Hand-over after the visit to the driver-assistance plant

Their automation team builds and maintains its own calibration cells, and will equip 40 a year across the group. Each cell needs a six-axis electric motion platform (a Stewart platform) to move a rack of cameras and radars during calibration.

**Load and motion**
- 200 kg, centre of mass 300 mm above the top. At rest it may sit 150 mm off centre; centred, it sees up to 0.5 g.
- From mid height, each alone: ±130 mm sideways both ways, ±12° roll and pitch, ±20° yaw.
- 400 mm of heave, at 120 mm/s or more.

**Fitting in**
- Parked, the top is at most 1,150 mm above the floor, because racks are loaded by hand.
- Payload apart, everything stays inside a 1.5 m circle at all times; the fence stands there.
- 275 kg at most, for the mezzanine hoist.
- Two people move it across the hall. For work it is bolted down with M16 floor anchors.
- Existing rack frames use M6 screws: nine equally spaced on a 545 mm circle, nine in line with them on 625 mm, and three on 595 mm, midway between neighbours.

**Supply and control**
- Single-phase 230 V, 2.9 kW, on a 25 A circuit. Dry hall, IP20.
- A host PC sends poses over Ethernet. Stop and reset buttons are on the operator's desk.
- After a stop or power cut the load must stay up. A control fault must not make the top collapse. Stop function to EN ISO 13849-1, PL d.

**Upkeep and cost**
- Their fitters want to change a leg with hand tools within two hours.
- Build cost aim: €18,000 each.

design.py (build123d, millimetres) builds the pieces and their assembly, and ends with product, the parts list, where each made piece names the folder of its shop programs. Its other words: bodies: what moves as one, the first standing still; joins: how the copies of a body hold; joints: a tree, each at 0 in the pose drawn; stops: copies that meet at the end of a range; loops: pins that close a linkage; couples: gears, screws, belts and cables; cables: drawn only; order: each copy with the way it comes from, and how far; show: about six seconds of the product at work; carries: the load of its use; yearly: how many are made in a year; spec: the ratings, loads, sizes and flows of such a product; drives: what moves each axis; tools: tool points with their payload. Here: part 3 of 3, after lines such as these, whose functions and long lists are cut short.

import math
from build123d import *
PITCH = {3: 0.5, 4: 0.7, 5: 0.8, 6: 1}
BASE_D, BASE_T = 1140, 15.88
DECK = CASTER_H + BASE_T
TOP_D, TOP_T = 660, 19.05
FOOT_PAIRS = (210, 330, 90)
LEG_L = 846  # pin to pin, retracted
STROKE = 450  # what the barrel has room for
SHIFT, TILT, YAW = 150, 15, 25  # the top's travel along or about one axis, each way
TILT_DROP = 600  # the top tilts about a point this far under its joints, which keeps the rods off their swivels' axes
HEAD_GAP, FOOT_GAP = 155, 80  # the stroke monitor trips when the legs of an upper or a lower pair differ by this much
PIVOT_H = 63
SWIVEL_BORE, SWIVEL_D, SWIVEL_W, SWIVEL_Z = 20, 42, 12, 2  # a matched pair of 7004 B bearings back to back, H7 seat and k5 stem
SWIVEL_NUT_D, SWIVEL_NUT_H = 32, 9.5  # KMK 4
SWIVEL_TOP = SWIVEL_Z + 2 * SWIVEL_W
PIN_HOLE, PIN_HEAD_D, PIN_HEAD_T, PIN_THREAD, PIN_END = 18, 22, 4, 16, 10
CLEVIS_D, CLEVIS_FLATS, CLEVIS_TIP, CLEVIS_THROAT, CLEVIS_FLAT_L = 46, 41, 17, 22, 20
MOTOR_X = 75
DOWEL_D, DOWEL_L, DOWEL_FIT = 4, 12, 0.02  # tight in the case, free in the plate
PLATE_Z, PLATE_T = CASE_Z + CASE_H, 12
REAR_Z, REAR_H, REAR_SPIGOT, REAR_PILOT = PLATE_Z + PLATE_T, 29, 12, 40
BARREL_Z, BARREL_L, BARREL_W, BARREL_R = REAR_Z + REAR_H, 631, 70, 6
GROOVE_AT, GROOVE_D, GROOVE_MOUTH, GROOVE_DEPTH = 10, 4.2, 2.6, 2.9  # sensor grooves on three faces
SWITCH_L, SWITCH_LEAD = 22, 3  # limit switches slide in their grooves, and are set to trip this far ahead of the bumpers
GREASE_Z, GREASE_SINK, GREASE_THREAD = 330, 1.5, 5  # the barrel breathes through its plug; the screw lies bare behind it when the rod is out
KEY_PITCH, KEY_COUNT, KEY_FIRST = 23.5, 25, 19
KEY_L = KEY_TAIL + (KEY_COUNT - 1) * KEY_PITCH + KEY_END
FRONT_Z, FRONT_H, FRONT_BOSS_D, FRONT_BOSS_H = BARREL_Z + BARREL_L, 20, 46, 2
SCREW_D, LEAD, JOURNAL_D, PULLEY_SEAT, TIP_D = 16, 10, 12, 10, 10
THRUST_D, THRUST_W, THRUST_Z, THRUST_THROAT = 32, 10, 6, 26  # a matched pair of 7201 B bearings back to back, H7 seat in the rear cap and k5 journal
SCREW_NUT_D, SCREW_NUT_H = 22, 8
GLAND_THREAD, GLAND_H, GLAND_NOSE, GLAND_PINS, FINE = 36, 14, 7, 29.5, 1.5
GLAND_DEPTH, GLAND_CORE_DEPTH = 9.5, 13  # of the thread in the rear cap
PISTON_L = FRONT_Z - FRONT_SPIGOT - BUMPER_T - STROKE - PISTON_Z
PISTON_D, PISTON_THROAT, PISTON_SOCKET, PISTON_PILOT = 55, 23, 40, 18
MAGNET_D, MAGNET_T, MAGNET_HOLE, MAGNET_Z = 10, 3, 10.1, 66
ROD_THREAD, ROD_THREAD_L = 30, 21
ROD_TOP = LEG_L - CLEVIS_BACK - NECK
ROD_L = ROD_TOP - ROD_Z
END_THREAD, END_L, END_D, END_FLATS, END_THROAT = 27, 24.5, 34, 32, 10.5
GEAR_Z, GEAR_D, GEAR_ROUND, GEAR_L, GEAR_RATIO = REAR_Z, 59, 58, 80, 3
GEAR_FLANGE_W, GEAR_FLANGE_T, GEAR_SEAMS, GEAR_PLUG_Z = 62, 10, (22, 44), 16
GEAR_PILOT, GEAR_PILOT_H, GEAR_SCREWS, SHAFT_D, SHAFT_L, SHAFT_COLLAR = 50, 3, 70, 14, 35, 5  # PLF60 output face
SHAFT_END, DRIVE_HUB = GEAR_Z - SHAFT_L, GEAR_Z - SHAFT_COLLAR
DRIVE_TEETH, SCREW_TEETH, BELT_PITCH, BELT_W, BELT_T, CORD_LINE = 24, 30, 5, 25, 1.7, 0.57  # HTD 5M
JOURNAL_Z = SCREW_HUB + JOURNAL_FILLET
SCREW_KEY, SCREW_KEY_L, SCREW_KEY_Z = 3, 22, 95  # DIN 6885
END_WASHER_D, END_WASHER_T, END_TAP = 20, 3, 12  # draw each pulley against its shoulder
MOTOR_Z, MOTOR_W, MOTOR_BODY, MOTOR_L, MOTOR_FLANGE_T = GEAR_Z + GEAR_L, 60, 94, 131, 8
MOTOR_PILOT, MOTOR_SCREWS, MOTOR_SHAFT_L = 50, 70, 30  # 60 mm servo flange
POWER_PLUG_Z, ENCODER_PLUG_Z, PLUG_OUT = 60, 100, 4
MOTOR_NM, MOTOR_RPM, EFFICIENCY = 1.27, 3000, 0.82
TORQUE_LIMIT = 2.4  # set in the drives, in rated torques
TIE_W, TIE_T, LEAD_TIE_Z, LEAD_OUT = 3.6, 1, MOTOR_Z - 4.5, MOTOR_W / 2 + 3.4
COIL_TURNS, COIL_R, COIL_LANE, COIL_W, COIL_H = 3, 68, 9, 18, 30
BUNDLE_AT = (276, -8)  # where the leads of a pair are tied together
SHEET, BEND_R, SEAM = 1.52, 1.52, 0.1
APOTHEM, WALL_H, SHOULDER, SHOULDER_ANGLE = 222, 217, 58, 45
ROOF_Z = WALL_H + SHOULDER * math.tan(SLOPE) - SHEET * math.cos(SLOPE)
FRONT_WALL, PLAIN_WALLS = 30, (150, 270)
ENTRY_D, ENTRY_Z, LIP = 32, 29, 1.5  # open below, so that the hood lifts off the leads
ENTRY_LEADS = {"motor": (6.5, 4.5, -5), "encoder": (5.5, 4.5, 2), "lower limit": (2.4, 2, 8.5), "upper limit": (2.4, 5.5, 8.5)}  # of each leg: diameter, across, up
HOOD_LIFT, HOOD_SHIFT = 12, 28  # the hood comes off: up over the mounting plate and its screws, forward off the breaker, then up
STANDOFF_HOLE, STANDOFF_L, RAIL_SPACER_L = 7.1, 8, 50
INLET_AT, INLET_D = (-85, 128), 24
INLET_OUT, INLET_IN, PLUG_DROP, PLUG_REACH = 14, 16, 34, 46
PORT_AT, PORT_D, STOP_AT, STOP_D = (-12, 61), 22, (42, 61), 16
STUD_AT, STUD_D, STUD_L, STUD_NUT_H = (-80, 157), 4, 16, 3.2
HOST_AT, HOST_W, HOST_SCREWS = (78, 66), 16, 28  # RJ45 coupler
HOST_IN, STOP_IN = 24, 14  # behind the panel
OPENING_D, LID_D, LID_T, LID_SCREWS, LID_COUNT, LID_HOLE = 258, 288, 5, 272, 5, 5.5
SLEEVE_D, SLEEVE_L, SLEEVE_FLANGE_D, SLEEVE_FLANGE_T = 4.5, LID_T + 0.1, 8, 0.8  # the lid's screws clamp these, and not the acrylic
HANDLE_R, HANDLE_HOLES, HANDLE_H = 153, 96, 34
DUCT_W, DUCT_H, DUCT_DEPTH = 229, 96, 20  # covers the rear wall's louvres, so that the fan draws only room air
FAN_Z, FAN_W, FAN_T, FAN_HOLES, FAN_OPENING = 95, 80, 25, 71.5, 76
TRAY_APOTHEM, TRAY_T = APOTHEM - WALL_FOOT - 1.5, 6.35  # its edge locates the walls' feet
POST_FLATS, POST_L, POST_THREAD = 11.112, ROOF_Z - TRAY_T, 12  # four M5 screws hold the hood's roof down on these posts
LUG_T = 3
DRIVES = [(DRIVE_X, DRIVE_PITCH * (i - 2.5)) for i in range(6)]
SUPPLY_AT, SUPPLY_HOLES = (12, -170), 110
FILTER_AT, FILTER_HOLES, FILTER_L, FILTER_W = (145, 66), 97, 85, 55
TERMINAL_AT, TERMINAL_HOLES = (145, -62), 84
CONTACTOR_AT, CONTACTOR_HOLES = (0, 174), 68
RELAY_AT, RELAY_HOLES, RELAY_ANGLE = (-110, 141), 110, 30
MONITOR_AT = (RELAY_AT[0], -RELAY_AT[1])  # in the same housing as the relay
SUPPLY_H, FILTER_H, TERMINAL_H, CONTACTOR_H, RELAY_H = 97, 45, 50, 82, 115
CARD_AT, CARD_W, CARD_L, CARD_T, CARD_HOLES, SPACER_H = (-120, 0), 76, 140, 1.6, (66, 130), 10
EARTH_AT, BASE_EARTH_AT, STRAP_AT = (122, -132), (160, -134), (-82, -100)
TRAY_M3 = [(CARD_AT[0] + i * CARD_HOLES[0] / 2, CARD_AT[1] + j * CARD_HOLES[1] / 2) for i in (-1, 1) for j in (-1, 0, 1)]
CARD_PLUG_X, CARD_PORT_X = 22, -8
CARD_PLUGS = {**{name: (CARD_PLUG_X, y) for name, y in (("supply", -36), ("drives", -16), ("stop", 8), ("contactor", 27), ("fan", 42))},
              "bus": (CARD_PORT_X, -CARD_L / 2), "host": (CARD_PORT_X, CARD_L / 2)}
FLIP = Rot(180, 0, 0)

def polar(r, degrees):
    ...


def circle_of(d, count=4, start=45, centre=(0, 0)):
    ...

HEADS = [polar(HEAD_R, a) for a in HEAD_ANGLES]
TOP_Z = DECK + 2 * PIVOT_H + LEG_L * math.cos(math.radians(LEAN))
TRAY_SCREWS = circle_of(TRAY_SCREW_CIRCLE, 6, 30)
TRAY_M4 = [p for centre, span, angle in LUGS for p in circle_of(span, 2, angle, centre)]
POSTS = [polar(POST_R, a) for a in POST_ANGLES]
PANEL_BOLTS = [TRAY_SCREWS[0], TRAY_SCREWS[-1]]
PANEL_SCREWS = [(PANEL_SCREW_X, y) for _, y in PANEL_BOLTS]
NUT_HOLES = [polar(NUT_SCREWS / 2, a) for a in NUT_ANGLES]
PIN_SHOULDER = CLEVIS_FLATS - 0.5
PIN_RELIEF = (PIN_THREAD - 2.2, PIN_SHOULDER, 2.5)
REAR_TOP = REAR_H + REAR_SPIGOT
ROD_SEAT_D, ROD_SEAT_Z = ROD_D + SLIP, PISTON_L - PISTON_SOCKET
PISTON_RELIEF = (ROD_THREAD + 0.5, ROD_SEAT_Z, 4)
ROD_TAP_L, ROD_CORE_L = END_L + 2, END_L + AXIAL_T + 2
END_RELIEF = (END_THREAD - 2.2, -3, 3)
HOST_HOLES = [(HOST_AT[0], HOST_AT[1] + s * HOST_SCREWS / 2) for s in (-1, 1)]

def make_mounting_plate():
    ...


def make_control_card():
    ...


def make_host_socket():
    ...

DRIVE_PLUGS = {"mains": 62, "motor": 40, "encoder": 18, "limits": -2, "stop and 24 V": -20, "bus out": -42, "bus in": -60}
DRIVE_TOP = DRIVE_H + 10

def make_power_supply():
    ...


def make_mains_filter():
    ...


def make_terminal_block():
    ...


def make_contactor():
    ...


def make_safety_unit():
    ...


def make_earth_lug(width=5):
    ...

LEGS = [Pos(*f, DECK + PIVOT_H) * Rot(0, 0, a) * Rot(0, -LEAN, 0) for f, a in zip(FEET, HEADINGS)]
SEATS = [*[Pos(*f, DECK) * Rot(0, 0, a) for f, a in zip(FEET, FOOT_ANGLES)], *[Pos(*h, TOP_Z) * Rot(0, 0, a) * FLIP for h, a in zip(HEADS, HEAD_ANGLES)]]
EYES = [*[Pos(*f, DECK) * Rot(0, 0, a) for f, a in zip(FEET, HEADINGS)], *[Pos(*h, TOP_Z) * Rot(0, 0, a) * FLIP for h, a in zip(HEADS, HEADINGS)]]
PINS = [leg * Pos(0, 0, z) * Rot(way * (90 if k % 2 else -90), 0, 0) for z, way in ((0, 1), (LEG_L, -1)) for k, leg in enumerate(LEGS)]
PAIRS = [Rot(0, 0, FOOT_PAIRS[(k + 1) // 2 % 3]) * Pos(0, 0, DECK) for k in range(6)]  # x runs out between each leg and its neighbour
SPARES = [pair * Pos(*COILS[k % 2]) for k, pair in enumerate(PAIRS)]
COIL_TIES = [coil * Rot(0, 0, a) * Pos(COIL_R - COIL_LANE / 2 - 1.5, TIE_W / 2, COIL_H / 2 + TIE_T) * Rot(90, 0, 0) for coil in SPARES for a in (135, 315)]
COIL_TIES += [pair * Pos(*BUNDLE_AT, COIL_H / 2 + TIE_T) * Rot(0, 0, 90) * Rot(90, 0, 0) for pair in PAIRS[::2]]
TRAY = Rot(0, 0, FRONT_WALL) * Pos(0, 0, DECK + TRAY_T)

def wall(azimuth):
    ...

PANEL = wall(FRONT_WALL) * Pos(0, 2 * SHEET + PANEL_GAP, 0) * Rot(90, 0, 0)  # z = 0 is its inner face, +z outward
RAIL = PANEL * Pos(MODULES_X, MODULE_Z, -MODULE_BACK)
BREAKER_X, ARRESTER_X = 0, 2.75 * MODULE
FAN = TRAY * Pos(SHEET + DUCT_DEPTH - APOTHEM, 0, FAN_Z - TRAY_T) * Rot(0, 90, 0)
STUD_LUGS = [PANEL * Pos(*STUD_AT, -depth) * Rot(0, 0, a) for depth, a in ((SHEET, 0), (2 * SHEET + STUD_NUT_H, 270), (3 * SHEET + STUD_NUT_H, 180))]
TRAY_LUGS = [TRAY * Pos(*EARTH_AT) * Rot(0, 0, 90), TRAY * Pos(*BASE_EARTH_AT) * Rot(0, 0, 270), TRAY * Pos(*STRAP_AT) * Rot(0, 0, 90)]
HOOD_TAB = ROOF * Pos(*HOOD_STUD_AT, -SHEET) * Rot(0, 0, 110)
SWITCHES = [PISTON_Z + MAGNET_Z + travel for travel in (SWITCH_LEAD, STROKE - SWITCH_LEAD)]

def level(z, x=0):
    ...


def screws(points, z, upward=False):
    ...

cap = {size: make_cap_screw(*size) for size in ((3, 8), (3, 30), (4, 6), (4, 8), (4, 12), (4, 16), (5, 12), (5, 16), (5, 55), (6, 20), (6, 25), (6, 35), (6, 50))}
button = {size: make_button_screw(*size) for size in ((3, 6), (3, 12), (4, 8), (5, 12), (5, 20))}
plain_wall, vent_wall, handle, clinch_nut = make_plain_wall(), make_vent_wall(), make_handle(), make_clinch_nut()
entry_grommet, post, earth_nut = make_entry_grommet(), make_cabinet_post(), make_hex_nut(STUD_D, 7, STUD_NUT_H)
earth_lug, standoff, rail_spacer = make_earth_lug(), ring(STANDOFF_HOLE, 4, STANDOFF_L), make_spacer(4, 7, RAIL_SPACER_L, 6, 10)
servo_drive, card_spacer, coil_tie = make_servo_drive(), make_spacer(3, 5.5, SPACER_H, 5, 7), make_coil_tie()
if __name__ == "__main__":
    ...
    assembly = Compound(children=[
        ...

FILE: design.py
        *[place * earth_lug for place in STUD_LUGS + TRAY_LUGS],  # Earth lug
        HOOD_TAB * make_earth_lug(6.3),  # Earth tab-1
        *[place * FLIP * earth_nut for place in (*STUD_LUGS[::2], HOOD_TAB)],  # Earth nut
        PANEL * Pos(*HOST_AT, SHEET) * make_host_socket(),  # Host socket-1
        *[PANEL * p * clinch_nut for p in screws(HOST_HOLES, 0, True)],  # Host socket nut
        *[PANEL * p * button[3, 6] for p in screws(HOST_HOLES, SHEET + 2.5)],  # Host socket screw

        TRAY * level(-TRAY_T) * make_mounting_plate(),  # Mounting plate-1
        *[TRAY * Pos(*p, SHEET if p in PANEL_BOLTS else 0) * cap[5, 16] for p in TRAY_SCREWS],  # Mounting plate screw
        *[TRAY * Pos(*p) * servo_drive for p in DRIVES],  # Servo drive
        TRAY * Pos(*SUPPLY_AT) * make_power_supply(),  # Power supply-1
        TRAY * Pos(*FILTER_AT) * Rot(0, 0, 90) * make_mains_filter(),  # Mains filter-1
        TRAY * Pos(*TERMINAL_AT) * Rot(0, 0, 90) * make_terminal_block(),  # Terminal block-1
        TRAY * Pos(*CONTACTOR_AT) * make_contactor(),  # Contactor-1
        TRAY * Pos(*RELAY_AT) * Rot(0, 0, RELAY_ANGLE) * make_safety_unit(),  # Safety relay-1
        TRAY * Pos(*MONITOR_AT) * Rot(0, 0, -RELAY_ANGLE) * make_safety_unit(),  # Stroke monitor-1
        *[TRAY * p * cap[4, 6] for p in screws(PANEL_SCREWS, SHEET)],  # Panel screw
        *[TRAY * p * cap[4, 8] for p in screws(TRAY_M4, LUG_T)],  # Unit screw
        *[TRAY * Pos(*p) * post for p in POSTS],  # Cabinet post
        *[TRAY * p * cap[5, 16] for p in screws(POSTS, -TRAY_T, True)],  # Post screw
        *[TRAY * p * cap[4, 6] for p in screws([EARTH_AT, STRAP_AT], SHEET)],  # Earth screw
        TRAY * Pos(*BASE_EARTH_AT, SHEET) * cap[4, 16],  # Base earth screw-1
        *[TRAY * Pos(*p) * card_spacer for p in TRAY_M3],  # Card spacer
        TRAY * Pos(*CARD_AT, SPACER_H) * make_control_card(),  # Control card-1
        *[TRAY * p * button[3, 6] for p in screws(TRAY_M3, SPACER_H + CARD_T)],  # Card screw
    ])

# ================================================================ product
X, Y, Z = (1, 0, 0), (0, 1, 0), (0, 0, 1)
SIX = range(6)


def point(frame, *xyz):
    return [round(v, 4) for v in (frame * Pos(*xyz)).position]


def way(frame, *xyz):
    return [round(v, 6) for v in ((frame * Pos(*xyz)).position - frame.position).normalized()]


def of(name, k=0, count=1):
    """The copies of a piece that belong to leg or joint k."""
    return [f"{name}-{k * count + i + 1}" for i in range(count)]


def one(name, k=0):
    return f"{name}-{k + 1}"


def each(k, *names):
    return [copy for n in names for copy in (of(n, k) if isinstance(n, str) else of(n[0], k, n[1]))]


def made(name, material, finish, **more):
    return {name: {"folder": name.lower().replace(" ", "_"), "material": material, "finish": finish, **more}}


def bought(name, what, finish=None, grams=None, **more):
    return {name: {"bought": what, **({"finish": finish} if finish else {}), **({"grams": grams} if grams else {}), **more}}


def thread(male, d, pitch, z0, z1, x=0, y=0):
    return {"male": male, "d": d, "pitch": pitch, "from": [x, y, z0], "to": [x, y, z1]}


BLACK, DARK, BRIGHT, POWDER = "#1e1f23 anodised aluminium", "blackened steel", "chrome", "#202228 paint"
ALUMINIUM, ALLOY_STEEL, BRONZE = "aluminium 6061-T6", "alloy steel 42CrMo4", "phosphor bronze"
CASTER = "levelling caster GD-60F, 250 kg"
SWIVEL_BEARING = "sealed angular contact ball bearing 7004 B 2RS DBA, 20x42x12, of a pair matched back to back with light preload"
SCREW_BEARING = "sealed angular contact ball bearing 7201 B 2RS DBA, 12x32x10, of a pair matched back to back with light preload"
PUSH_BEARING = "needle thrust bearing AXK 1528 with washers GS 81102 and AS 1528, 15x28x5.75"
PULL_BEARING = "needle thrust bearing AXK 1024 with washers AS 1024 and LS 1024, 10x24x5.75"
BALL_SCREW = "ball screw 16x10 C7 with flanged nut SFU1610, ends machined"
GEARBOX = "planetary gearbox PLF60 with square output flange, 3:1, 18 N m, 500 N radial amid its shaft"
MOTOR = "AC servo motor 60 mm, 220 V 400 W, 1.27 N m, 3.8 N m peak, 3000 rpm, with 17-bit multi-turn absolute safety encoder and 24 V brake 1.5 N m"
BREAKER = "earth-leakage circuit breaker 2P 230 V C25 30 mA, main switch, clips on a 35 mm rail"
PULLEY_SCREW, JOURNAL_SCREW, JACK_SCREW = "Pulley screw, thread lock", "Journal screw, thread lock", "Jack screw, thread lock"

PIECES = {
    **made("Base plate", "mild steel S235", "#26272c paint"),
    **made("Top plate", ALUMINIUM, "#c4c2c0 paint"),
    **made("Joint seat", "steel C45", DARK),
    **made("Seat cover", "steel C45", DARK),
    **made("Swivel eye", ALLOY_STEEL, BRIGHT),
    **made("Joint pin", ALLOY_STEEL, BRIGHT, threads=[thread(True, PIN_THREAD, FINE, PIN_SHOULDER + PIN_RELIEF[2], CLEVIS_FLATS + PIN_END)]),
    **made("Lower clevis", ALLOY_STEEL, BRIGHT),
    **made("Upper clevis", ALLOY_STEEL, BRIGHT),
    **made("Belt case", ALUMINIUM, BLACK),
    **made("Case plate", ALUMINIUM, BLACK),
    **made("Rear cap", ALUMINIUM, BLACK, threads=[thread(False, GLAND_THREAD, FINE, REAR_TOP, REAR_TOP - GLAND_DEPTH)]),
    **made("Bearing gland", "steel C45", DARK, threads=[thread(True, GLAND_THREAD, FINE, GLAND_NOSE, GLAND_H)]),
    **made("Barrel", "aluminium 6063-T6", "#c9cacf anodised aluminium"),
    **made("Guide key", "steel C45", "steel"),
    **made("Front cap", ALUMINIUM, BLACK),

    **made("Rod bush", BRONZE, "bronze"),
    **made("Rear bumper", "rubber NBR", "black rubber"),
    **made("Front bumper", "rubber NBR", "black rubber"),
    **made("Piston", ALUMINIUM, "#6b6a62 anodised aluminium", threads=[thread(False, ROD_THREAD, FINE, PISTON_L - PISTON_PILOT - 2, ROD_SEAT_Z + PISTON_RELIEF[2])]),
    **made("Rod", "steel C45", BRIGHT, threads=[thread(True, ROD_THREAD, FINE, 0, ROD_THREAD_L), thread(False, END_THREAD, FINE, ROD_L, ROD_L - ROD_TAP_L)]),
    **made("Rod end", "steel C45", BRIGHT, threads=[thread(True, END_THREAD, FINE, -END_L, END_RELIEF[1])]),
    **made("Tip guide", "acetal (POM)", "white plastic"),
    **made("Connection wall", "steel DC01", POWDER),
    **made("Vent wall", "steel DC01", POWDER),
    **made("Plain wall", "steel DC01", POWDER),
    **made("Cabinet roof", "steel DC01", POWDER),
    **made("Connection panel", "steel DC01", POWDER),
    **made("Lid", "acrylic", "clear"),
    **made("Mounting plate", "aluminium 5052-H32", "aluminium"),
    **made("Cabinet post", ALUMINIUM, "aluminium"),
    **made("Fan duct", "steel DC01", POWDER),
    **made("Control card", "FR4", "green plastic"),

    **bought("Caster frame", CASTER, "#e6e2d8 paint", 520, material="aluminium A380"),
    **bought("Caster wheel", CASTER, "black plastic", 70, material="PA6"),
    **bought("Caster foot", CASTER, "black plastic", 130),
    **bought("Caster thumb wheel", CASTER, "#b8401e plastic", 25, material="PA6"),
    **bought("Swivel bearing outer ring", SWIVEL_BEARING, "steel", 46),
    **bought("Swivel bearing inner ring", SWIVEL_BEARING, "steel", 22),
    **bought("Swivel shim", "shim ring DIN 988 30x42x0.5", "steel", 3),
    **bought("Screw bearing outer ring", SCREW_BEARING, "steel", 25),
    **bought("Screw bearing inner ring", SCREW_BEARING, "steel", 11),
    **bought("Swivel locknut", "self-locking bearing nut KMK 4, M20x1", DARK, 30, threads=[thread(False, SWIVEL_BORE, 1, 0, SWIVEL_NUT_H)]),
    **bought("Pin bush", "oil-filled sintered bronze bush ISO 2795, 18x22x22", "bronze", 19, material="sintered bronze"),
    **bought("Pin locknut", "slotted round locknut GB812 M16x1.5", DARK, 28, threads=[thread(False, PIN_THREAD, FINE, 0, 8)]),
    **bought("Screw locknut", "slotted bearing nut M12x1", DARK, 15, threads=[thread(False, JOURNAL_D, 1, 0, SCREW_NUT_H)]),
    **bought("Ball screw", BALL_SCREW, "steel", 880, threads=[thread(True, JOURNAL_D, 1, JOURNAL_Z, REAR_Z + THRUST_Z + 1.5), thread(False, 4, 0.7, SHAFT_END, SHAFT_END + END_TAP)]),
    **bought("Ball nut", BALL_SCREW, "steel", 230),
    **bought("Tip clip", "DIN6799 8"),
    **bought("Wear ring", "guide band, filled PTFE 15x1.5, cut to length", "#5a4a3a plastic", 7, material="PTFE", flexible=True),
    **bought("Magnet", f"MAGNET {MAGNET_D}x{MAGNET_T}"),
    **bought("Wiper seal", "rod wiper 31.5x40x7, polyurethane lip in a steel case", "black rubber", 3, material="TPU"),
    **bought("Limit switch", "magnetic limit switch for a 4 mm C-slot, 24 V, with its clamp screw", "black plastic", 1),
    **bought("Grease plug", "sintered bronze breather plug M5, with hex socket", "bronze", 1.5, threads=[thread(True, GREASE_THREAD, PITCH[GREASE_THREAD], 0, -5)]),
    **bought("Twist bearing", "drawn cup needle bearing HK 1512, 15x21x12", "steel", 11),
    **bought("Push bearing", PUSH_BEARING, "steel", 13),
    **bought("Push bearing washer", PUSH_BEARING, "steel", 3),
    **bought("Pull bearing", PULL_BEARING, "steel", 6),
    **bought("Stem washer", PULL_BEARING, "steel", 8),
    **bought("Stem nut", "ISO7040 M10"),
    **bought("Case dowel", f"ISO2338 {DOWEL_D}x{DOWEL_L}"),
    **bought("Pulley key", f"parallel key DIN 6885 A 3x3x{SCREW_KEY_L}", "steel", 1.5),
    **bought("Screw pulley", f"steel timing pulley HTD 5M without flanges, {SCREW_TEETH} teeth, {BELT_W} wide, bore 10 with keyway", DARK, 315),
    **bought("Drive pulley", f"timing pulley HTD 5M, {DRIVE_TEETH} teeth, {BELT_W} wide, bore 14 with keyway", "aluminium", 70),
    **bought("Journal washer", "shaft end washer 4.5x20x3", "zinc steel", 7),
    **bought("Pulley washer", "shaft end washer 5.5x20x3", "zinc steel", 7),
    **bought("Belt", f"high-power toothed belt HTD 285-5M-{BELT_W} CXP, glass cord", "black rubber", 27, material="rubber"),
    **bought("Tension washer", "ISO7089 M5"),
    **bought("Gearbox case", GEARBOX, "#2a2b30 paint", 740, threads=[*[thread(False, 5, 0.8, 0, GEAR_FLANGE_T, *p) for p in circle_of(GEAR_SCREWS)],
                                                                    *[thread(False, 5, 0.8, GEAR_L, GEAR_L - 10, *p) for p in circle_of(MOTOR_SCREWS)]]),
    **bought("Gearbox output", GEARBOX, "steel", 190, threads=[thread(False, 5, 0.8, SHAFT_END - GEAR_Z, SHAFT_END - GEAR_Z + END_TAP)]),
    **bought("Gearbox input", GEARBOX, "steel", 70),
    **bought("Motor", MOTOR, "#222327 paint", 1250),
    **bought("Motor rotor", MOTOR, "steel", 350),
    **bought("Lead tie", "cable tie 3.6x300, nylon", "black plastic", 1, material="PA6", flexible=True),
    **bought("Coil tie", "cable tie 3.6x150, nylon", "white plastic", 0.6, material="PA6", flexible=True),
    **{name: {"bought": "CLINCH M3"} for name in ("Lid nut", "Host socket nut", "Fan nut")},
    **bought("Rail standoff", f"STANDOFF M4x{STANDOFF_L}"),
    **bought("Rail spacer", "hex spacer M4x50, male and female", "zinc steel", 16, threads=[thread(True, 4, 0.7, 0, -6), thread(False, 4, 0.7, RAIL_SPACER_L, RAIL_SPACER_L - 10)]),
    **bought("Entry grommet", "split slide-in cable grommet with strain relief, for a 32 mm notch and eight leads", "black rubber", 7, material="rubber"),
    **bought("Port grommet", "blind grommet for a 22 mm hole", "black rubber", 2, material="rubber"),
    **bought("Handle", "pull handle, 96 mm centres, chromed zinc", BRIGHT, 90, threads=[thread(False, 4, 0.7, 0, 8, 0, s * HANDLE_HOLES / 2) for s in (-1, 1)]),
    **bought("Rail", "top-hat rail 35x7.5, EN 60715", "zinc steel", 55),
    **bought("Breaker", BREAKER, "white plastic", 300),
    **bought("Breaker lever", BREAKER, "#3a6fc0 plastic", 4),
    **bought("Surge arrester", "surge arrester 1P+N 275 V, clips on a 35 mm rail", "white plastic", 180),
    **bought("Mains inlet", "round mains inlet WS24, 3 poles, 250 V 25 A", BRIGHT, 45, threads=[thread(True, INLET_D, 1, 0, -10), thread(True, INLET_D, FINE, 4, INLET_OUT)]),
    **bought("Mains plug", "angled mains plug WS24 with coupling ring, 3 poles, 250 V 25 A", "#55565a paint", 90, threads=[thread(False, INLET_D, FINE, 5, INLET_OUT)]),
    **bought("Inlet nut", "panel nut M24x1", BRIGHT, 6, threads=[thread(False, INLET_D, 1, 0, 4)]),
    **bought("Host socket", "RJ45 feed-through socket with flange, body 16x16", BRIGHT, 20),
    **bought("Servo drive", "EtherCAT servo drive 230 V 400 W, 2.8 A, 10 A peak, with safe torque off, safe stop, safe brake output and safe position over FSoE, "
                            "built-in 50 W braking resistor, and a separate 230 V control supply L1C L2C on its mains plug", "#4a5560 plastic", 800),
    **bought("Power supply", "enclosed power supply 230 V to 24 V 3.2 A 75 W", "aluminium", 300),
    **bought("Mains filter", "mains filter 250 V 30 A", "zinc steel", 420),
    **bought("Terminal block", "covered distribution terminal block L N PE, 250 V 32 A, in two sections: six fuses T6.3 A; one T3.15 A and one T2 A", "grey plastic", 200),
    **bought("Contactor", "contactor 230 V 32 A with mirror contact, coil 24 V 3 W", "#d8d8d2 plastic", 380),
    **bought("Safety relay", "two-channel safety relay 24 V 2.5 W, one instant contact and three of 6 A delayed 0.2 s, with monitored reset and feedback loop", "#d8c030 plastic", 200),
    **bought("Stroke monitor", f"programmable safety controller 24 V 3 W, FSoE master with two safe contacts, set to stroke differences of {HEAD_GAP} and {FOOT_GAP} mm",
             "#d8c030 plastic", 200),
    **bought("Fan", "fan 80x25, 24 V 4 W", "black plastic", 90),
    **bought("Earth lug", "earth ring terminal M4", "brass", 1),
    **bought("Earth tab", "earth terminal M4 with a 6.3 mm blade", "brass", 1),
    **bought("Lid sleeve", f"flanged steel spacer sleeve 3.2x{SLEEVE_D}x{SLEEVE_L}, flange {SLEEVE_FLANGE_D}", DARK, 0.6),
    **bought("Card spacer", "hex spacer M3x10, male and female", "brass", 2, threads=[thread(True, 3, 0.5, 0, -5), thread(False, 3, 0.5, SPACER_H, SPACER_H - 7)]),
    **bought("Stop socket", "round socket M16, 6 poles, for the emergency stop and reset buttons on the desk", "black plastic", 10, threads=[thread(True, STOP_D, 1, 0, -8)]),
    **bought("Stop socket nut", "panel nut M16x1", BRIGHT, 2, threads=[thread(False, STOP_D, 1, 0, 3)]),
    **bought("Earth stud", f"STUD M{STUD_D}x{STUD_L}"),
    **bought("Earth nut", "ISO4032 M4"),
    **{name: {"bought": size, "finish": DARK} for size, names in {
        "ISO4762 M3x8": ["Key screw"], "ISO4762 M3x30": ["Fan screw"], "ISO4762 M4x6": ["Earth screw", "Panel screw"], "ISO4762 M4x8": ["Unit screw"],
        "ISO4762 M4x12": [JOURNAL_SCREW], "ISO4762 M4x16": ["Base earth screw"], "ISO4017 M5x16": [JACK_SCREW], "ISO7380 M5x12": ["Hood screw"],
        "ISO4762 M5x12": [PULLEY_SCREW, "Tension screw"], "ISO4762 M5x16": ["Motor screw", "Mounting plate screw", "Post screw"],
        "ISO4762 M5x55": ["Case screw"], "ISO4762 M6x20": ["Caster screw", "Clevis screw"], "ISO4762 M6x25": ["Front cap screw"],
        "ISO4762 M6x35": ["Seat screw"], "ISO4762 M6x50": ["Barrel screw"], "ISO7380 M3x6": ["Host socket screw", "Card screw"], "ISO7380 M3x12": ["Lid screw"],
        "ISO7380 M4x8": ["Handle screw", "Rail screw"], "ISO7380 M5x20": ["Ball nut screw"]}.items() for name in names},
}

# ---------------------------------------------------------------- bodies and joints
SEAT_PARTS = ("Joint seat", "Seat cover", ("Seat screw", 4), ("Swivel bearing outer ring", 2), "Swivel shim")
EYE_PARTS = ("Swivel eye", "Swivel locknut", "Pin bush", ("Swivel bearing inner ring", 2))
CYLINDER_PARTS = ("Lower clevis", ("Clevis screw", 4), "Joint pin", "Pin locknut", "Belt case", ("Case screw", 4), ("Case dowel", 2), "Case plate", ("Barrel screw", 4),
                  "Rear cap", ("Screw bearing outer ring", 2), "Bearing gland", "Rear bumper", "Barrel", "Guide key", ("Key screw", KEY_COUNT), "Grease plug",
                  ("Limit switch", 2), "Front cap", ("Front cap screw", 4), "Rod bush", "Wiper seal", "Front bumper", "Belt", JACK_SCREW, ("Tension screw", 4),
                  ("Tension washer", 4), "Gearbox case", "Motor", ("Motor screw", 4), "Lead tie")
BODIES = {"base": ["Base plate-1"], "top": ["Top plate-1", *[c for k in SIX for c in each(k + 6, *SEAT_PARTS)]]}
JOINTS, LOOPS, COUPLES, STOPS, DRIVEN, JOINS = [], [], [], [], [], []
MOTOR_LEAD = LEAD / GEAR_RATIO * DRIVE_TEETH / SCREW_TEETH  # of the rod, for a turn of the motor
THRUST = round(MOTOR_NM * 2 * math.pi / MOTOR_LEAD * 1000 * EFFICIENCY, -1)
LEG_SPEED = round(MOTOR_RPM / 60 * MOTOR_LEAD)


def hinge(name, on, moves, frame, origin, axis):
    return {"name": name, "type": "hinge", "on": on, "moves": moves, "at": point(frame, *origin), "axis": way(frame, *axis)}


for k, leg in enumerate(LEGS):
    n = k + 1
    BODIES |= {
        f"lower eye {n}": each(k, *EYE_PARTS),
        f"cylinder {n}": each(k, *CYLINDER_PARTS),
        f"rod {n}": each(k, "Rod", "Piston", "Ball nut", ("Ball nut screw", len(NUT_HOLES)), ("Wear ring", 2), "Magnet", "Rod end", ("Twist bearing", 2), "Push bearing", "Pull bearing"),
        f"clevis {n}": each(k, "Upper clevis", "Push bearing washer", "Stem washer", "Stem nut") + each(k + 6, "Joint pin", "Pin locknut"),
        f"upper eye {n}": each(k + 6, *EYE_PARTS),
        f"screw {n}": each(k, "Ball screw", "Screw locknut", ("Screw bearing inner ring", 2), "Tip guide", "Tip clip", "Pulley key", "Screw pulley", "Journal washer", JOURNAL_SCREW),
        f"output {n}": each(k, "Gearbox output", "Drive pulley", "Pulley washer", PULLEY_SCREW),
        f"rotor {n}": each(k, "Motor rotor", "Gearbox input"),
    }
    # The legs never move alone: the card sends all six from one pose, at any height that the strokes reach. Shift, tilt and yaw share the
    # travel: their parts of SHIFT, TILT and YAW add up to one at most. Tilted about TILT_DROP, each rod stays 7 degrees or more off the axes of
    # both its swivels. For tilt alone, at mid height and up to 12 degrees, the card turns the top about its joints' centre; rods then come within
    # about 5 degrees of those axes. With 200 kg at 300 mm above the top a leg carries 850 N at rest, 1400 N with that load 150 mm off centre, and 2650 N with it
    # centred at 0.5 g; its brake holds 3530 N. The belt cases of a pair stay 20 mm apart.
    # Strokes that differ widely would fold the top. The stroke monitor reads the six safe positions, apart from the card, and stops all legs at
    # HEAD_GAP or FOOT_GAP; 15 mm beyond both the top is still stable, with 2200 N on a leg at most.
    # The pivots only follow the legs, and are listed without a range. The lower ones meet their seats 55 degrees outward and 95 inward of
    # upright, the upper ones at 100 each way; the work takes up to 30 at either end
    JOINTS += [
        {"name": f"leg {n}", "type": "slide", "on": f"cylinder {n}", "moves": f"rod {n}", "at": point(leg, 0, 0, FRONT_Z), "axis": way(leg, *Z), "range": [0, STROKE]},
        hinge(f"lower swivel {n}", "base", f"lower eye {n}", EYES[k], (0, 0, SWIVEL_Z + SWIVEL_W), Z),
        hinge(f"lower pivot {n}", f"lower eye {n}", f"cylinder {n}", leg, (0, 0, 0), Y),
        hinge(f"twist {n}", f"rod {n}", f"clevis {n}", leg, (0, 0, ROD_TOP), Z),
        hinge(f"upper pivot {n}", f"clevis {n}", f"upper eye {n}", leg, (0, 0, LEG_L), Y),
        hinge(f"screw {n}", f"cylinder {n}", f"screw {n}", leg, (0, 0, REAR_Z + THRUST_Z + THRUST_W), Z),
        hinge(f"output {n}", f"cylinder {n}", f"output {n}", leg, (MOTOR_X, 0, GEAR_Z), Z),
        hinge(f"rotor {n}", f"cylinder {n}", f"rotor {n}", leg, (MOTOR_X, 0, MOTOR_Z), Z),
    ]
    swivel_joint = hinge(f"upper swivel {n}", f"upper eye {n}", "top", EYES[k + 6], (0, 0, SWIVEL_Z + SWIVEL_W), Z)
    if k == 0:
        JOINTS.append(swivel_joint)
    else:  # closed at each of the swivel's two bearings
        LOOPS += [{"between": [f"upper eye {n}", "top"], "at": point(EYES[k + 6], 0, 0, z), "axis": swivel_joint["axis"]} for z in (SWIVEL_Z + 2, SWIVEL_TOP - 2)]
    COUPLES += [
        {"follows": f"screw {n}", "drive": f"leg {n}", "ratio": -360 / LEAD, "between": each(k, "Ball screw", "Ball nut"), "unit": True},
        {"follows": f"output {n}", "drive": f"screw {n}", "between": each(k, "Drive pulley", "Screw pulley"), "belt": one("Belt", k)},
        {"follows": f"rotor {n}", "drive": f"output {n}", "ratio": GEAR_RATIO, "between": each(k, "Gearbox input", "Gearbox output"), "unit": True},
    ]
    STOPS += [{"joint": f"leg {n}", "at": 0, "between": each(k, "Ball nut", "Rear bumper")}, {"joint": f"leg {n}", "at": STROKE, "between": each(k, "Piston", "Front bumper")}]
    DRIVEN.append({"joint": f"leg {n}", "by": each(k, "Motor", "Motor rotor"), "rated": THRUST, "peak": TORQUE_LIMIT * THRUST, "speed": LEG_SPEED, "brake": True})
    JOINS += [
        [*each(k, "Rod bush", "Front cap"), "press"], [*each(k, "Wiper seal", "Front cap"), "press"], [*each(k, "Front bumper", "Front cap"), "glue"],
        [*each(k, "Rear bumper", "Rear cap"), "glue"], [*each(k, "Magnet", "Piston"), "glue"], [*each(k, "Lead tie", "Gearbox case"), "tie"],
        *[[c, one("Rod end", k), "press"] for c in of("Twist bearing", k, 2)], *[[c, one("Belt case", k), "press"] for c in of("Case dowel", k, 2)],
        *[[c, one("Barrel", k), "clamp"] for c in of("Limit switch", k, 2)],
        *[[*each(j, "Pin bush", "Swivel eye"), "press"] for j in (k, k + 6)],
    ]

WALLS = ["Connection wall-1", "Vent wall-3", "Plain wall-1", "Vent wall-1", "Plain wall-2", "Vent wall-2"]  # in turn round the cabinet
JOINS += [
    *[[a, b, "weld"] for a, b in zip(WALLS, WALLS[1:] + WALLS[:1])], *[["Cabinet roof-1", w, "weld"] for w in WALLS],  # TIG corner seams, ground flush
    ["Fan duct-1", "Vent wall-1", "weld"],  # tacked round its rim
    *[[c, "Connection panel-1", "press"] for c in [*of("Rail standoff", 0, 2), "Earth stud-1"]], ["Earth stud-2", "Cabinet roof-1", "press"],
    *[[nut, sheet, "press"] for name, count, sheet in (("Lid nut", LID_COUNT, "Cabinet roof-1"), ("Host socket nut", 2, "Connection panel-1"), ("Fan nut", 4, "Fan duct-1"))
      for nut in of(name, 0, count)],
    *[[tie, "Base plate-1", "rests"] for tie in of("Coil tie", 0, len(COIL_TIES))],  # the ties go round the coils and bundles of cable, which lie on the base
]


# ---------------------------------------------------------------- order of assembly
# Thread lock goes on both threads of the rod, the gland, the screw's locknut, the key screws, the ball nut's screws and the pin nuts.
# Pin nuts take 20 N m; a stem nut takes 3 N m more than it runs with, which preloads its thrust bearings with about 1.5 kN.
# The needle bearings are packed with grease for life. The sunk locknuts of the bearings are turned with a peg socket.
# A matched pair of bearings stays together, marks in line. Its faces are ground to the preload, which it takes when its rings are clamped:
#   swivel locknuts at 18 N m, the screw's locknut at 10 and the gland at 25.
# With the belt case off, the jack screw is backed out until each span of the belt carries 200 N (it rings at 310 Hz); then the tension screws
#   take 5 N m. The belt pulls 200 N at rated torque and 480 N at the limit.
# Clinch parts go into the single sheets, before welding and coating. The rail is wired before it goes behind its panel. All that is live stands on
#   the mounting plate, and is wired in the open. The hood follows the legs and their leads; only its earth strap and the fan's plug join it,
#   both pushed on through the roof's opening. The split grommets are then closed round the leads and pressed into their notches.
# A fixture holds the legs at their lean and the top above them; each rod is then run up to its eye and pinned, one after the other.
def put(copies, frame=None, direction=Z, travel=30, sense=1):
    step = {"put": [copies] if isinstance(copies, str) else copies}
    return step | ({"from": way(frame, *(sense * v for v in direction)), "travel": travel} if frame else {})


def along(copy, frame, *moves):
    """A way in of several straight moves, given from the place outward."""
    return {"put": [copy], "path": [[round(v, 4) for v in (frame * Pos(*move)).position - frame.position] for move in moves]}


def group(name, *steps):
    return {"group": name, "steps": list(steps)}


def bearings(name, j, frame):
    return [put(each(2 * j + i, f"{name} outer ring", f"{name} inner ring"), frame, travel=45) for i in range(2)]


def swivel_steps(j):
    frame = SEATS[j]
    return [
        group(f"eye {j + 1}", put(one("Swivel eye", j)), put(one("Pin bush", j), PINS[j])),
        group(f"swivel {j + 1}", put(one("Joint seat", j)), *bearings("Swivel bearing", j, frame), put(one("Swivel shim", j), frame, travel=10),
              put(f"@eye {j + 1}", frame, travel=40), put(one("Swivel locknut", j), frame, travel=15, sense=-1)),
        put(f"@swivel {j + 1}", frame, travel=15), put(one("Seat cover", j), frame, travel=65), put(of("Seat screw", j, 4), frame, travel=45),
    ]


def cylinder_steps(k):
    leg, n = LEGS[k], k + 1

    def down(travel, *names):
        return put(each(k, *names) if names[0][0][0] != "@" else f"{names[0]} {n}", leg, travel=travel)

    def up(travel, *names):
        return down(travel, *names) | {"from": way(leg, 0, 0, -1)}

    return [
        put(one("Rear cap", k)), *bearings("Screw bearing", k, leg), down(20, "Bearing gland"), down(10, "Rear bumper"), put(one(JACK_SCREW, k), leg, X, 20),
        group(f"ram {n}", put(each(k, "Ball screw", "Ball nut")), down(BARREL_L, "Piston"), up(25, ("Ball nut screw", len(NUT_HOLES))), put(one("Magnet", k), leg, X, 10, -1),
              {"put": of("Wear ring", k, 2), "in_place": "wound"}, down(25, "Tip guide"), put(one("Tip clip", k), leg, X, 15, -1), down(ROD_L, "Rod")),
        down(80, "@ram"), up(35, "Screw locknut"),
        group(f"barrel {n}", put(one("Barrel", k)), down(KEY_L + 15, "Guide key"), put(of("Key screw", k, KEY_COUNT), leg, X, 15), put(one("Grease plug", k), leg, X, 10, -1),
              down(BARREL_L, ("Limit switch", 2))),
        down(ROD_TOP - BARREL_Z + 5, "@barrel"), up(30, "Case plate"), up(60, ("Barrel screw", 4)),
        group(f"front cap {n}", put(one("Front cap", k)), up(30, "Rod bush"), down(10, "Wiper seal"), up(10, "Front bumper")),
        down(50, "@front cap"), down(35, ("Front cap screw", 4)),
        group(f"rod end {n}", put(one("Rod end", k)), *[put(c, leg, travel=35) for c in of("Twist bearing", k, 2)], down(10, "Push bearing", "Push bearing washer"),
              down(60, "Upper clevis"), up(20, "Pull bearing", "Stem washer"), up(20, "Stem nut")),
        down(50, "@rod end"),
        group(f"gear motor {n}", put(each(k, "Gearbox case", "Gearbox output", "Gearbox input")), down(35, "Motor", "Motor rotor"), down(MOTOR_L + 10, ("Motor screw", 4))),
        down(40, "@gear motor"), up(15, ("Tension washer", 4)), up(25, ("Tension screw", 4)), along(one("Pulley key", k), leg, (4, 0, 0), (0, 0, -40)),
        up(40, "Screw pulley"), up(10, "Journal washer"), up(20, JOURNAL_SCREW),
        # the belt goes on with the flanged pulley, and slides over the plain one
        group(f"belt {n}", put(one("Drive pulley", k)), {"put": of("Belt", k), "in_place": "wound"}),
        up(35, "@belt"), up(10, "Pulley washer"), up(20, PULLEY_SCREW),
        group(f"belt case {n}", put(one("Belt case", k)), down(10, ("Case dowel", 2))),
        up(40, "@belt case"), up(65, ("Case screw", 4)), up(10, "Lower clevis"), up(25, ("Clevis screw", 4)),
    ]


def pin_steps(j):
    return [put(one("Joint pin", j), PINS[j], travel=55, sense=-1), put(one("Pin locknut", j), PINS[j], travel=15)]


def behind_panel(*copies):
    return put(list(copies), PANEL, travel=25, sense=-1)


WORLD = Pos(0, 0, 0)
UNITS = [*of("Servo drive", 0, 6), "Power supply-1", "Mains filter-1", "Terminal block-1", "Contactor-1", "Safety relay-1", "Stroke monitor-1"]
ORDER = [
    put("Base plate-1"),
    *[put(each(i, "Caster frame", "Caster wheel", "Caster foot", "Caster thumb wheel"), WORLD, travel=20, sense=-1) for i in range(3)],
    put(of("Caster screw", 0, 12), WORLD, travel=30, sense=-1),
    *[step for j in SIX for step in swivel_steps(j)],
    group("plate", put("Mounting plate-1"), put(of("Cabinet post", 0, len(POSTS)), WORLD), put(of("Post screw", 0, len(POSTS)), WORLD, sense=-1)),
    put("@plate", WORLD, travel=40), put(of("Mounting plate screw", 0, 6)[1:5], WORLD),
    put(of("Earth lug", 1, 3), WORLD), put([*of("Earth screw", 0, 2), "Base earth screw-1"], WORLD),
    put(of("Card spacer", 0, len(TRAY_M3)), WORLD), put("Control card-1", WORLD), put(of("Card screw", 0, len(TRAY_M3)), WORLD),
    put(UNITS, WORLD), put(of("Unit screw", 0, len(TRAY_M4)), WORLD),
    group("panel", put("Connection panel-1"), put([*of("Rail standoff", 0, 2), "Earth stud-1"], PANEL, travel=20), behind_panel(*of("Host socket nut", 0, 2)),
          *[behind_panel(c) for c in ("Earth lug-1", "Earth nut-1", "Earth lug-2", "Earth lug-3", "Earth nut-2")], put("Port grommet-1", PANEL, travel=10),
          put("Stop socket-1", PANEL), behind_panel("Stop socket nut-1"), put("Mains inlet-1", PANEL), behind_panel("Inlet nut-1"),
          put("Host socket-1", PANEL), put(of("Host socket screw", 0, 2), PANEL, travel=10), behind_panel(*of("Rail spacer", 0, 2)),
          group("rail", put("Rail-1"), put(["Breaker-1", "Breaker lever-1"], RAIL, X, 130), put("Surge arrester-1", RAIL, X, 70)),
          put("@rail", PANEL, travel=45, sense=-1), behind_panel(*of("Rail screw", 0, 2))),
    put("@panel", WORLD, travel=60), put([*of("Mounting plate screw", 0, 6)[::5], *of("Panel screw", 0, 2)], WORLD, travel=20),
    *[step for k in SIX for step in (group(f"leg {k + 1}", *cylinder_steps(k)), put(f"@leg {k + 1}", LEGS[k], travel=45), *pin_steps(k))],
    {"put": of("Lead tie", 0, 6) + of("Coil tie", 0, len(COIL_TIES)), "in_place": "tied"},
    group("hood",
          group("duct", put("Fan duct-1"), put(of("Fan nut", 0, 4), FAN, travel=25, sense=-1)),
          group("roof", put("Cabinet roof-1"), put(of("Lid nut", 0, LID_COUNT), WORLD, travel=10, sense=-1), put("Earth stud-2", WORLD, travel=20)),
          put(WALLS[0]), *[put(WALLS[i], wall(FRONT_WALL + 60 * i), Y, sense=-1) for i in SIX if i],
          along("@duct", FAN, (0, 0, 80), (220, 0, 0)), put("@roof", WORLD),
          along("Fan-1", FAN, (0, 0, 30), (220, 0, 0)), *[along(c, FAN, (0, 0, 40), (220, 0, 0)) for c in of("Fan screw", 0, 4)],
          put("Earth tab-1", WORLD, travel=20, sense=-1), put("Earth nut-3", WORLD, travel=20, sense=-1),
          put(of("Handle", 0, 2), WORLD), put(of("Handle screw", 0, 4), WORLD, travel=15, sense=-1)),
    along("@hood", TRAY, (0, 0, HOOD_LIFT), (HOOD_SHIFT, 0, 0), (0, 0, ROOF_Z), (-HOOD_SHIFT, 0, 0), (0, 0, BARREL_L)),
    put(of("Hood screw", 0, len(POSTS)), WORLD, travel=20),
    *[put(one("Entry grommet", i), wall(a), Y, 10, -1) for i, a in enumerate(FOOT_PAIRS)],
    put("Lid-1", WORLD, travel=40), put(of("Lid sleeve", 0, LID_COUNT), WORLD, travel=10), put(of("Lid screw", 0, LID_COUNT), WORLD, travel=15), put("Mains plug-1", PANEL),
    group("top", put("Top plate-1"), *[step for j in SIX for step in swivel_steps(j + 6)]),
    put("@top", WORLD, travel=50), *[step for j in SIX for step in pin_steps(j + 6)],
]

# ---------------------------------------------------------------- wiring
# Rail 230 V AC, 25 A, in single cores of 4 mm2: inlet, surge arrester, C25 breaker and filter;
#   from the filter, through the contactor, to the terminal block. Each drive has its own T6.3 A fuse there and its own lead of 3 x 1 mm2: it draws
#   3.4 A at rated power and 10 A at its peak, all six 20.5 A. The 24 V supply has the T2 A fuse, ahead of the contactor. Each drive brakes into
#   its own resistor. Earth goes to the panel's stud; from there to the arrester, and to the mounting plate, the base, the hood
#   and the terminal block; from the block to the supply and the drives, and with each motor's lead to its leg.
# Rail 230 V AC, 1 A, for the drives' control: from the T3.15 A fuse, ahead of the contactor, in a lead of 2 x 0.75 mm2 that is looped from drive to
#   drive on L1C and L2C of their mains plugs. It keeps encoders and bus alive while the contactor is open, so that the stroke monitor can close
#   its contacts and the relay can be reset. Only the breaker cuts it.
# Rail 24 V DC, 3.2 A, from the supply through the control card: six brakes 1.8 A, contactor coil 0.13 A, safety relay 0.1 A, fan 0.17 A, card 0.1 A,
#   stroke monitor 0.13 A (fed from the relay).
# Rail 3.3 V, 1 A, on the card: the controller and its two Ethernet ports (host, and EtherCAT through the stroke monitor and from drive to drive).
# Motor and brake of each leg: its drive's motor plug, by the 6.5 lead. Encoder: encoder plug, by the 5.5 lead. Limit switches: limits plug, by the 2.4 leads.
# Contactor coil and fan: the card's two switched outputs. Stop and reset buttons: on the operator's desk, plugged into the stop socket and led to
#   the safety relay, which watches both channels for shorts, and the contactor's mirror contact. Its instant contact tells the stroke monitor,
#   which has the drives ramp down. Its three delayed contacts feed the drives' two safe-torque-off inputs, with the contactor coil, and the
#   brakes' 24 V: 0.2 s after a stop the drives' power stages are cut and the brakes hold, until it is reset.
# Stroke monitor: on a trip, or when the bus fails, torque goes off and the brakes drop at once; its two contacts open the relay's two channels.
# Each cable is drawn as one sheath, without its cores and its plugs
RISING, FALLING, INWARD = (0, 0, 1), (0, 0, -1), (-1, 0, 0)
OVER_UNITS, CABLE_BEND = DRIVE_TOP + 40, 26
DRIVE_OF_LEG = (2, 0, 1, 4, 5, 3)
FEED_OUTLETS = (-30, 4, 11, 18, 25, 32)  # along the terminal block, on both sides of a post
CORD_D, CORE_D, FEED_D, CONTROL_D = 10, 4.4, 7, 5  # 3 x 2.5 mm2, 1 x 4 mm2, 3 x 1 mm2, and the leads at 24 V
LOOP_D, LOOP_OUTLET = 5.5, (-14, -20)  # the drives' control supply, 2 x 0.75 mm2, and its place on the terminal block
LOOP_BACK, LOOP_ACROSS = 3, 8  # it enters and leaves each mains plug beside the feed
LIVE, NEUTRAL, LOW, NETWORK, EARTH = "#a02820 plastic", "#70a8d8 plastic", "#d8c030 plastic", "#2f6fc0 plastic", "#6aa030 plastic"


def via(frame, *stations, body="base"):
    """Stations of a cable, each a place and a direction in this frame."""
    return [[body, point(frame, *place), way(frame, *direction)] for place, direction in stations]


def cable(d, finish, *parts):
    return {"d": d, "finish": finish, "through": [station for part in parts for station in part]}


def plug(drive, name, across=0):
    return DRIVES[drive][0] + DRIVE_PLUGS[name], DRIVES[drive][1] + across, DRIVE_TOP


def card(name, along=0):
    return CARD_AT[0] + CARD_PLUGS[name][0], CARD_AT[1] + CARD_PLUGS[name][1] + along, SPACER_H + CARD_T


def lid_of(unit, height, dx=0, dy=0):
    return unit[0] + dx, unit[1] + dy, height


def control_supply(drive, side):
    """L1C and L2C on a drive's mains plug: side is -1 for the lead that comes and 1 for the one that goes on."""
    return lid_of(plug(drive, "mains"), DRIVE_TOP, -LOOP_BACK, side * LOOP_ACROSS)


def in_tray(frame, *xyz):
    return tuple((TRAY.inverse() * frame * Pos(*xyz)).position)


def arch(a, b, height, leaves=RISING, arrives=FALLING):
    """Out of a, across at this height and into b, over the mounting plate."""
    across = Vector(b[0] - a[0], b[1] - a[1])
    bend = min(across.length / 2, CABLE_BEND)
    step = across.normalized() * bend
    crest = [((a[0] + step.X, a[1] + step.Y, height), step), ((b[0] - step.X, b[1] - step.Y, height), step)][:1 + (across.length > 2 * bend + 8)]
    rise = [((*a[:2], height - bend), RISING)] if height - bend > a[2] + 8 else []
    fall = [((*b[:2], height - bend), FALLING)] if height - bend > b[2] + 8 else []
    return via(TRAY, (a, leaves), *rise, *crest, *fall, (b, arrives))


def from_panel(place, depth, out, end, height):
    """From the back of a panel fitting, up and over to end."""
    return via(PANEL, ((*place, -depth), FALLING)) + arch(in_tray(PANEL, place[0], place[1] + out, -depth - out), end, height)


def leg_cables(k):
    leg, body, odd, drive = LEGS[k], f"cylinder {k + 1}", k % 2, DRIVE_OF_LEG[k]
    mate = 1 if odd else -1  # the side of the leg on which its neighbour stands
    pair, coil, out = PAIRS[k], SPARES[k], MOTOR_X + MOTOR_W / 2 + PLUG_OUT - 1

    def entry(lead, end, height):
        """Through the pair's tie, in through the grommet, up the wall and over to the drive; at the rear wall, under the duct and up beside the fan."""
        _, across, up = ENTRY_LEADS[lead]
        y, z = -mate * across, ENTRY_Z + up
        stations = [((BUNDLE_AT[0], BUNDLE_AT[1] + y, COIL_H / 2 + 2 + up), INWARD), ((APOTHEM + 12, y, z), INWARD), ((APOTHEM - 1, y, z), INWARD)]
        rises = (APOTHEM - 23, 1.5 * y, z + 24)
        if k in (0, 5):
            lane = APOTHEM - DUCT_DEPTH - HOOD_SHIFT - 9, -mate * (FAN_W / 2 + 16 + 7 * list(ENTRY_LEADS).index(lead))
            stations.append(((lane[0], y - mate * 26, z), (0, -mate, 0)))
            rises = (*lane, z + 26)
        return via(pair, *stations) + arch(in_tray(pair, *rises), end, height)

    leads = []
    for name, z, start, lane in (("motor", POWER_PLUG_Z, (0.25, 0, -1), 0), ("encoder", ENCODER_PLUG_Z, (1, 0, -0.7), COIL_LANE)):
        r, tied = COIL_R - lane, (MOTOR_X + LEAD_OUT, 3.2 * (-mate if lane else mate), LEAD_TIE_Z)
        over_plug = [((out + 11, tied[1], MOTOR_Z + POWER_PLUG_Z + 8), FALLING)] if lane else []
        turns = [((*polar(r - 3 * (i // 4 % 2), 90 * (i + 1)), 4.5 + 2 * i), (*polar(1, 90 * (i + 2)), 0.02)) for i in range(4 * COIL_TURNS + odd)]
        leads.append(cable(
            ENTRY_LEADS[name][0], "black rubber",
            via(leg, ((out, 0, MOTOR_Z + z), start), *over_plug, (tied, FALLING), ((out + 14 + lane, mate * (30 - lane), PLATE_Z), (0, 0.5 * mate, -1)), body=body),
            via(pair, ((540 + lane, -mate * (16 - lane), 85), (-0.2, 0, -1)), ((480, (50, -25)[odd] - lane, 12), (-1, (0.5, -0.6)[odd], -0.15))),
            via(coil, *turns),
            via(pair, ((322, (18, -42)[odd] + lane / 2, 30 + lane / 2), (-1, (-0.6, 0.9)[odd], -0.2))),
            entry(name, plug(drive, name), OVER_UNITS + lane + 6 * odd)))
    for i, (name, s, z) in enumerate(zip(("lower limit", "upper limit"), (-1, 1), SWITCHES)):
        x, y = GROOVE_DEPTH - BARREL_W / 2, s * GROOVE_AT
        leads.append(cable(
            ENTRY_LEADS[name][0], "black rubber",
            via(leg, ((x, y, z - SWITCH_L / 2), FALLING), ((x, y, BARREL_Z + 30), FALLING), ((x - 12, y, BARREL_Z - 5), (-0.2, 0, -1)), body=body),
            via(pair, ((440, -mate * (95 + 4 * i), 70), (-0.2, 0, -1)), ((330, -mate * (60 + 4 * i), 36), (-1, 0.5 * mate, 0))),
            entry(name, plug(drive, "limits", 5 * s), OVER_UNITS - 12 - 3 * i)))
    return leads


def module_terminal(x, upper, depth=20):
    return in_tray(RAIL, x, 40 if upper else -40, depth)


def pole(s, upper, depth=20):
    """A terminal of the breaker: s is -1 for the live and 1 for the neutral."""
    return module_terminal(BREAKER_X - 13.5 + 8.5 * s, upper, depth)


def relay(along):
    return lid_of(RELAY_AT, RELAY_H, *polar(along, RELAY_ANGLE))


def monitor(along):
    return lid_of(MONITOR_AT, RELAY_H, *polar(along, -RELAY_ANGLE))


def tail(lug, along=14):
    return in_tray(lug, -along, 0, SHEET)

def trunk(s):
    """One pole's cores, from the inlet to the terminal block."""
    filter_out = lid_of(FILTER_AT, FILTER_H, 6 * s - 8, 34)
    return [
        from_panel((INLET_AT[0] + 5 * s, INLET_AT[1]), INLET_IN - SHEET, 22, pole(s, True), OVER_UNITS - 3 * s),
        arch(pole(s, True, 26), module_terminal(ARRESTER_X + 9 * s, True, 26), OVER_UNITS - 16 + 3 * s),
        via(TRAY, (pole(s, False), FALLING), (lid_of(FILTER_AT, 30, 22 + 6 * s, 5 * s - 66), (-1, 0, -0.3)), (lid_of(FILTER_AT, 25, 10 * s, -FILTER_L / 2), Y)),
        arch(filter_out, lid_of(CONTACTOR_AT, CONTACTOR_H, 12 + 6 * s, 14), OVER_UNITS + 24),
        arch(lid_of(filter_out, FILTER_H, 0, -6), lid_of(TERMINAL_AT, TERMINAL_H, 4 * s - 14, 31), 85),
        arch(lid_of(CONTACTOR_AT, CONTACTOR_H, 12 + 6 * s, -14), lid_of(TERMINAL_AT, TERMINAL_H, 4 * s - 14, 16), OVER_UNITS + 34),
    ]


CORD_START, CORD_LIES = in_tray(PANEL, INLET_AT[0], INLET_AT[1] - PLUG_DROP, SHEET + PLUG_REACH), CORD_D / 2 + 0.5 - DECK - TRAY_T
FAN_SIDE = in_tray(FAN, 0, FAN_W / 2, FAN_T / 2)
CABLES = [
    *[lead for k in SIX for lead in leg_cables(k)],
    cable(CORD_D, "black rubber", via(TRAY, (CORD_START, FALLING), ((370, -100, 0), (1, -0.2, 0)), ((550, -150, 0), (1, -0.3, 0)), ((640, -260, CORD_LIES), (0.2, -1, 0)),
                                      ((520, -480, CORD_LIES), (-0.6, -1, 0)))),  # mains cord
    *[cable(CORE_D, colour, core) for s, colour in ((-1, LIVE), (1, NEUTRAL)) for core in trunk(s)],
    *[cable(FEED_D, LIVE, arch(lid_of(TERMINAL_AT, TERMINAL_H, 2, y), plug(d, "mains"), OVER_UNITS - 10)) for d, y in enumerate(FEED_OUTLETS)],
    cable(FEED_D, LIVE, arch(lid_of(TERMINAL_AT, TERMINAL_H, -14, -30), lid_of(SUPPLY_AT, SUPPLY_H, 38), OVER_UNITS - 20)),
    cable(LOOP_D, LIVE, arch(lid_of(TERMINAL_AT, TERMINAL_H, *LOOP_OUTLET), control_supply(0, -1), OVER_UNITS - 4)),
    *[cable(LOOP_D, LIVE, arch(control_supply(d, 1), control_supply(d + 1, -1), DRIVE_TOP + CABLE_BEND)) for d in range(5)],
    cable(CONTROL_D, LOW, arch(lid_of(SUPPLY_AT, SUPPLY_H, -38), card("supply"), OVER_UNITS + 22)),
    cable(CONTROL_D, LOW, arch(card("drives"), plug(0, "stop and 24 V", -7), OVER_UNITS - 6)),
    *[cable(CONTROL_D, LOW, arch(plug(d, "stop and 24 V", 7), plug(d + 1, "stop and 24 V", -7), DRIVE_TOP + 20)) for d in range(5)],
    cable(CONTROL_D, LOW, arch(card("contactor"), lid_of(CONTACTOR_AT, CONTACTOR_H, -20, -14), OVER_UNITS - 18)),
    cable(CONTROL_D, LOW, arch(lid_of(CONTACTOR_AT, CONTACTOR_H, -20, 14), relay(44), RELAY_H + 30)),  # mirror contact
    cable(CONTROL_D, LOW, arch(relay(30), card("stop", 1.9), OVER_UNITS - 40)),
    cable(CONTROL_D, LOW, via(PANEL, ((*STOP_AT, SHEET - STOP_IN), FALLING)), via(TRAY, ((170, 50, 66), (-1, 0.3, 0.3))), arch((135, 58, 110), relay(-35), OVER_UNITS + 28)),
    *[cable(1.6, colour, via(TRAY, (card("fan", 1.9 * s), RISING), ((-130, 50 + 2 * s, FAN_SIDE[2] - 20), (-1, 0.2, 0.5)), (lid_of(FAN_SIDE, FAN_SIDE[2] + 2 * s), (-0.3, -1, 0))))
      for s, colour in ((-1, LIVE), (1, "black plastic"))],
    cable(5, NETWORK, via(PANEL, ((*HOST_AT, SHEET - HOST_IN), FALLING)), arch((154, 112, 95), (CARD_AT[0] + CARD_PORT_X, 100, 45), OVER_UNITS + 18), via(TRAY, (card("host"), (0, -1, -0.3)))),
    cable(5, NETWORK, via(TRAY, (card("bus"), (0, -1, 0.3))), arch((CARD_AT[0] + CARD_PORT_X, -100, 45), monitor(0), RELAY_H + 30)),
    cable(5, NETWORK, arch(monitor(22), plug(0, "bus in"), OVER_UNITS - 10)),
    cable(CONTROL_D, LOW, arch(monitor(-35), relay(-20), RELAY_H + 45)),
    *[cable(5, NETWORK, arch(plug(d, "bus out"), plug(d + 1, "bus in"), DRIVE_TOP + 30)) for d in range(5)],
    cable(CORE_D, EARTH, via(PANEL, ((INLET_AT[0], INLET_AT[1] + 6, SHEET - INLET_IN), FALLING), ((INLET_AT[0] - 6, INLET_AT[1] + 18, -34), (-0.4, 1, 0))),
          via(TRAY, (tail(STUD_LUGS[0]), X))),
    cable(CORE_D, EARTH, via(TRAY, (tail(STUD_LUGS[1]), INWARD)), arch(lid_of(tail(STUD_LUGS[1]), OVER_UNITS - 16, -20), tail(TRAY_LUGS[0]), OVER_UNITS + 10)),
    cable(CORE_D, EARTH, via(TRAY, (tail(STUD_LUGS[2], 9), INWARD)),
          arch(lid_of(tail(STUD_LUGS[2], 9), OVER_UNITS - 32, -16), module_terminal(ARRESTER_X, True, 34), OVER_UNITS + 6)),
    cable(CORE_D, EARTH, arch(tail(TRAY_LUGS[0], 10), tail(TRAY_LUGS[1]), 30)),
    cable(CORE_D, EARTH, arch(tail(TRAY_LUGS[0], 7), lid_of(TERMINAL_AT, TERMINAL_H, 15, -30), TERMINAL_H + 28)),
    cable(CORE_D, EARTH, via(TRAY, (tail(TRAY_LUGS[2]), RISING), (lid_of(tail(TRAY_LUGS[2]), DRIVE_TOP), RISING), ((-90, -55, POST_L - 45), (-0.3, 0.3, 1))),
          via(HOOD_TAB, ((-14, 0, 0), (1, 0, 0.4)))),  # the hood's strap
]


def pose(surge=0, sway=0, heave=170, roll=0, pitch=0, yaw=0):
    """The six strokes that put the top in this pose."""
    top = Pos(surge, sway, TOP_Z - PIVOT_H + heave - TILT_DROP) * Rot(roll, pitch, yaw) * Pos(0, 0, TILT_DROP)
    return {f"leg {k + 1}": round(((top * Pos(*HEADS[k])).position - LEGS[k].position).length - LEG_L, 1) for k in SIX}


def timed(*poses):
    """From the parked pose through these, each move in the time that its longest stroke takes at the legs' rated speed."""
    strokes = [max(abs(b[leg] - a[leg]) for leg in b) for a, b in zip((pose(heave=0), *poses), poses)]
    return [{"move": move, "seconds": math.ceil(10 * stroke / LEG_SPEED + 1) / 10} for move, stroke in zip(poses, strokes)]


product = {
    "name": "Six-axis electric motion platform (Stewart platform robot)",
    "yearly": 40,
    "pieces": PIECES,
    "bodies": BODIES,
    "joins": JOINS,
    "joints": JOINTS,
    "loops": LOOPS,
    "couples": COUPLES,
    "stops": STOPS,
    "drives": DRIVEN,
    "tools": [{"on": "Top plate-1", "at": [0, 0, TOP_Z + TOP_T], "payload_kg": 200}],
    # On its casters it stands with its payload all over the workspace (the centre of mass stays within 130 mm, the tipping line lies at 263), and
    # is tried out at 0.1 g. For work at speed it is fenced off, the casters come off, and the base is anchored flat on the floor.
    "carries": [{"on": ["Top plate-1"], "newtons": 2000}],
    "cables": CABLES,
    "order": ORDER,
    "show": timed(pose(heave=245), pose(roll=TILT, heave=220), pose(pitch=-TILT, heave=200), pose(yaw=YAW), pose(surge=SHIFT), pose(sway=-SHIFT), pose(heave=0)),
    "spec": {"grams": 245000, "size": [BASE_D, BASE_D, round(TOP_Z + TOP_T)], "volts": 230, "watts": 2900, "ip": 20},
}
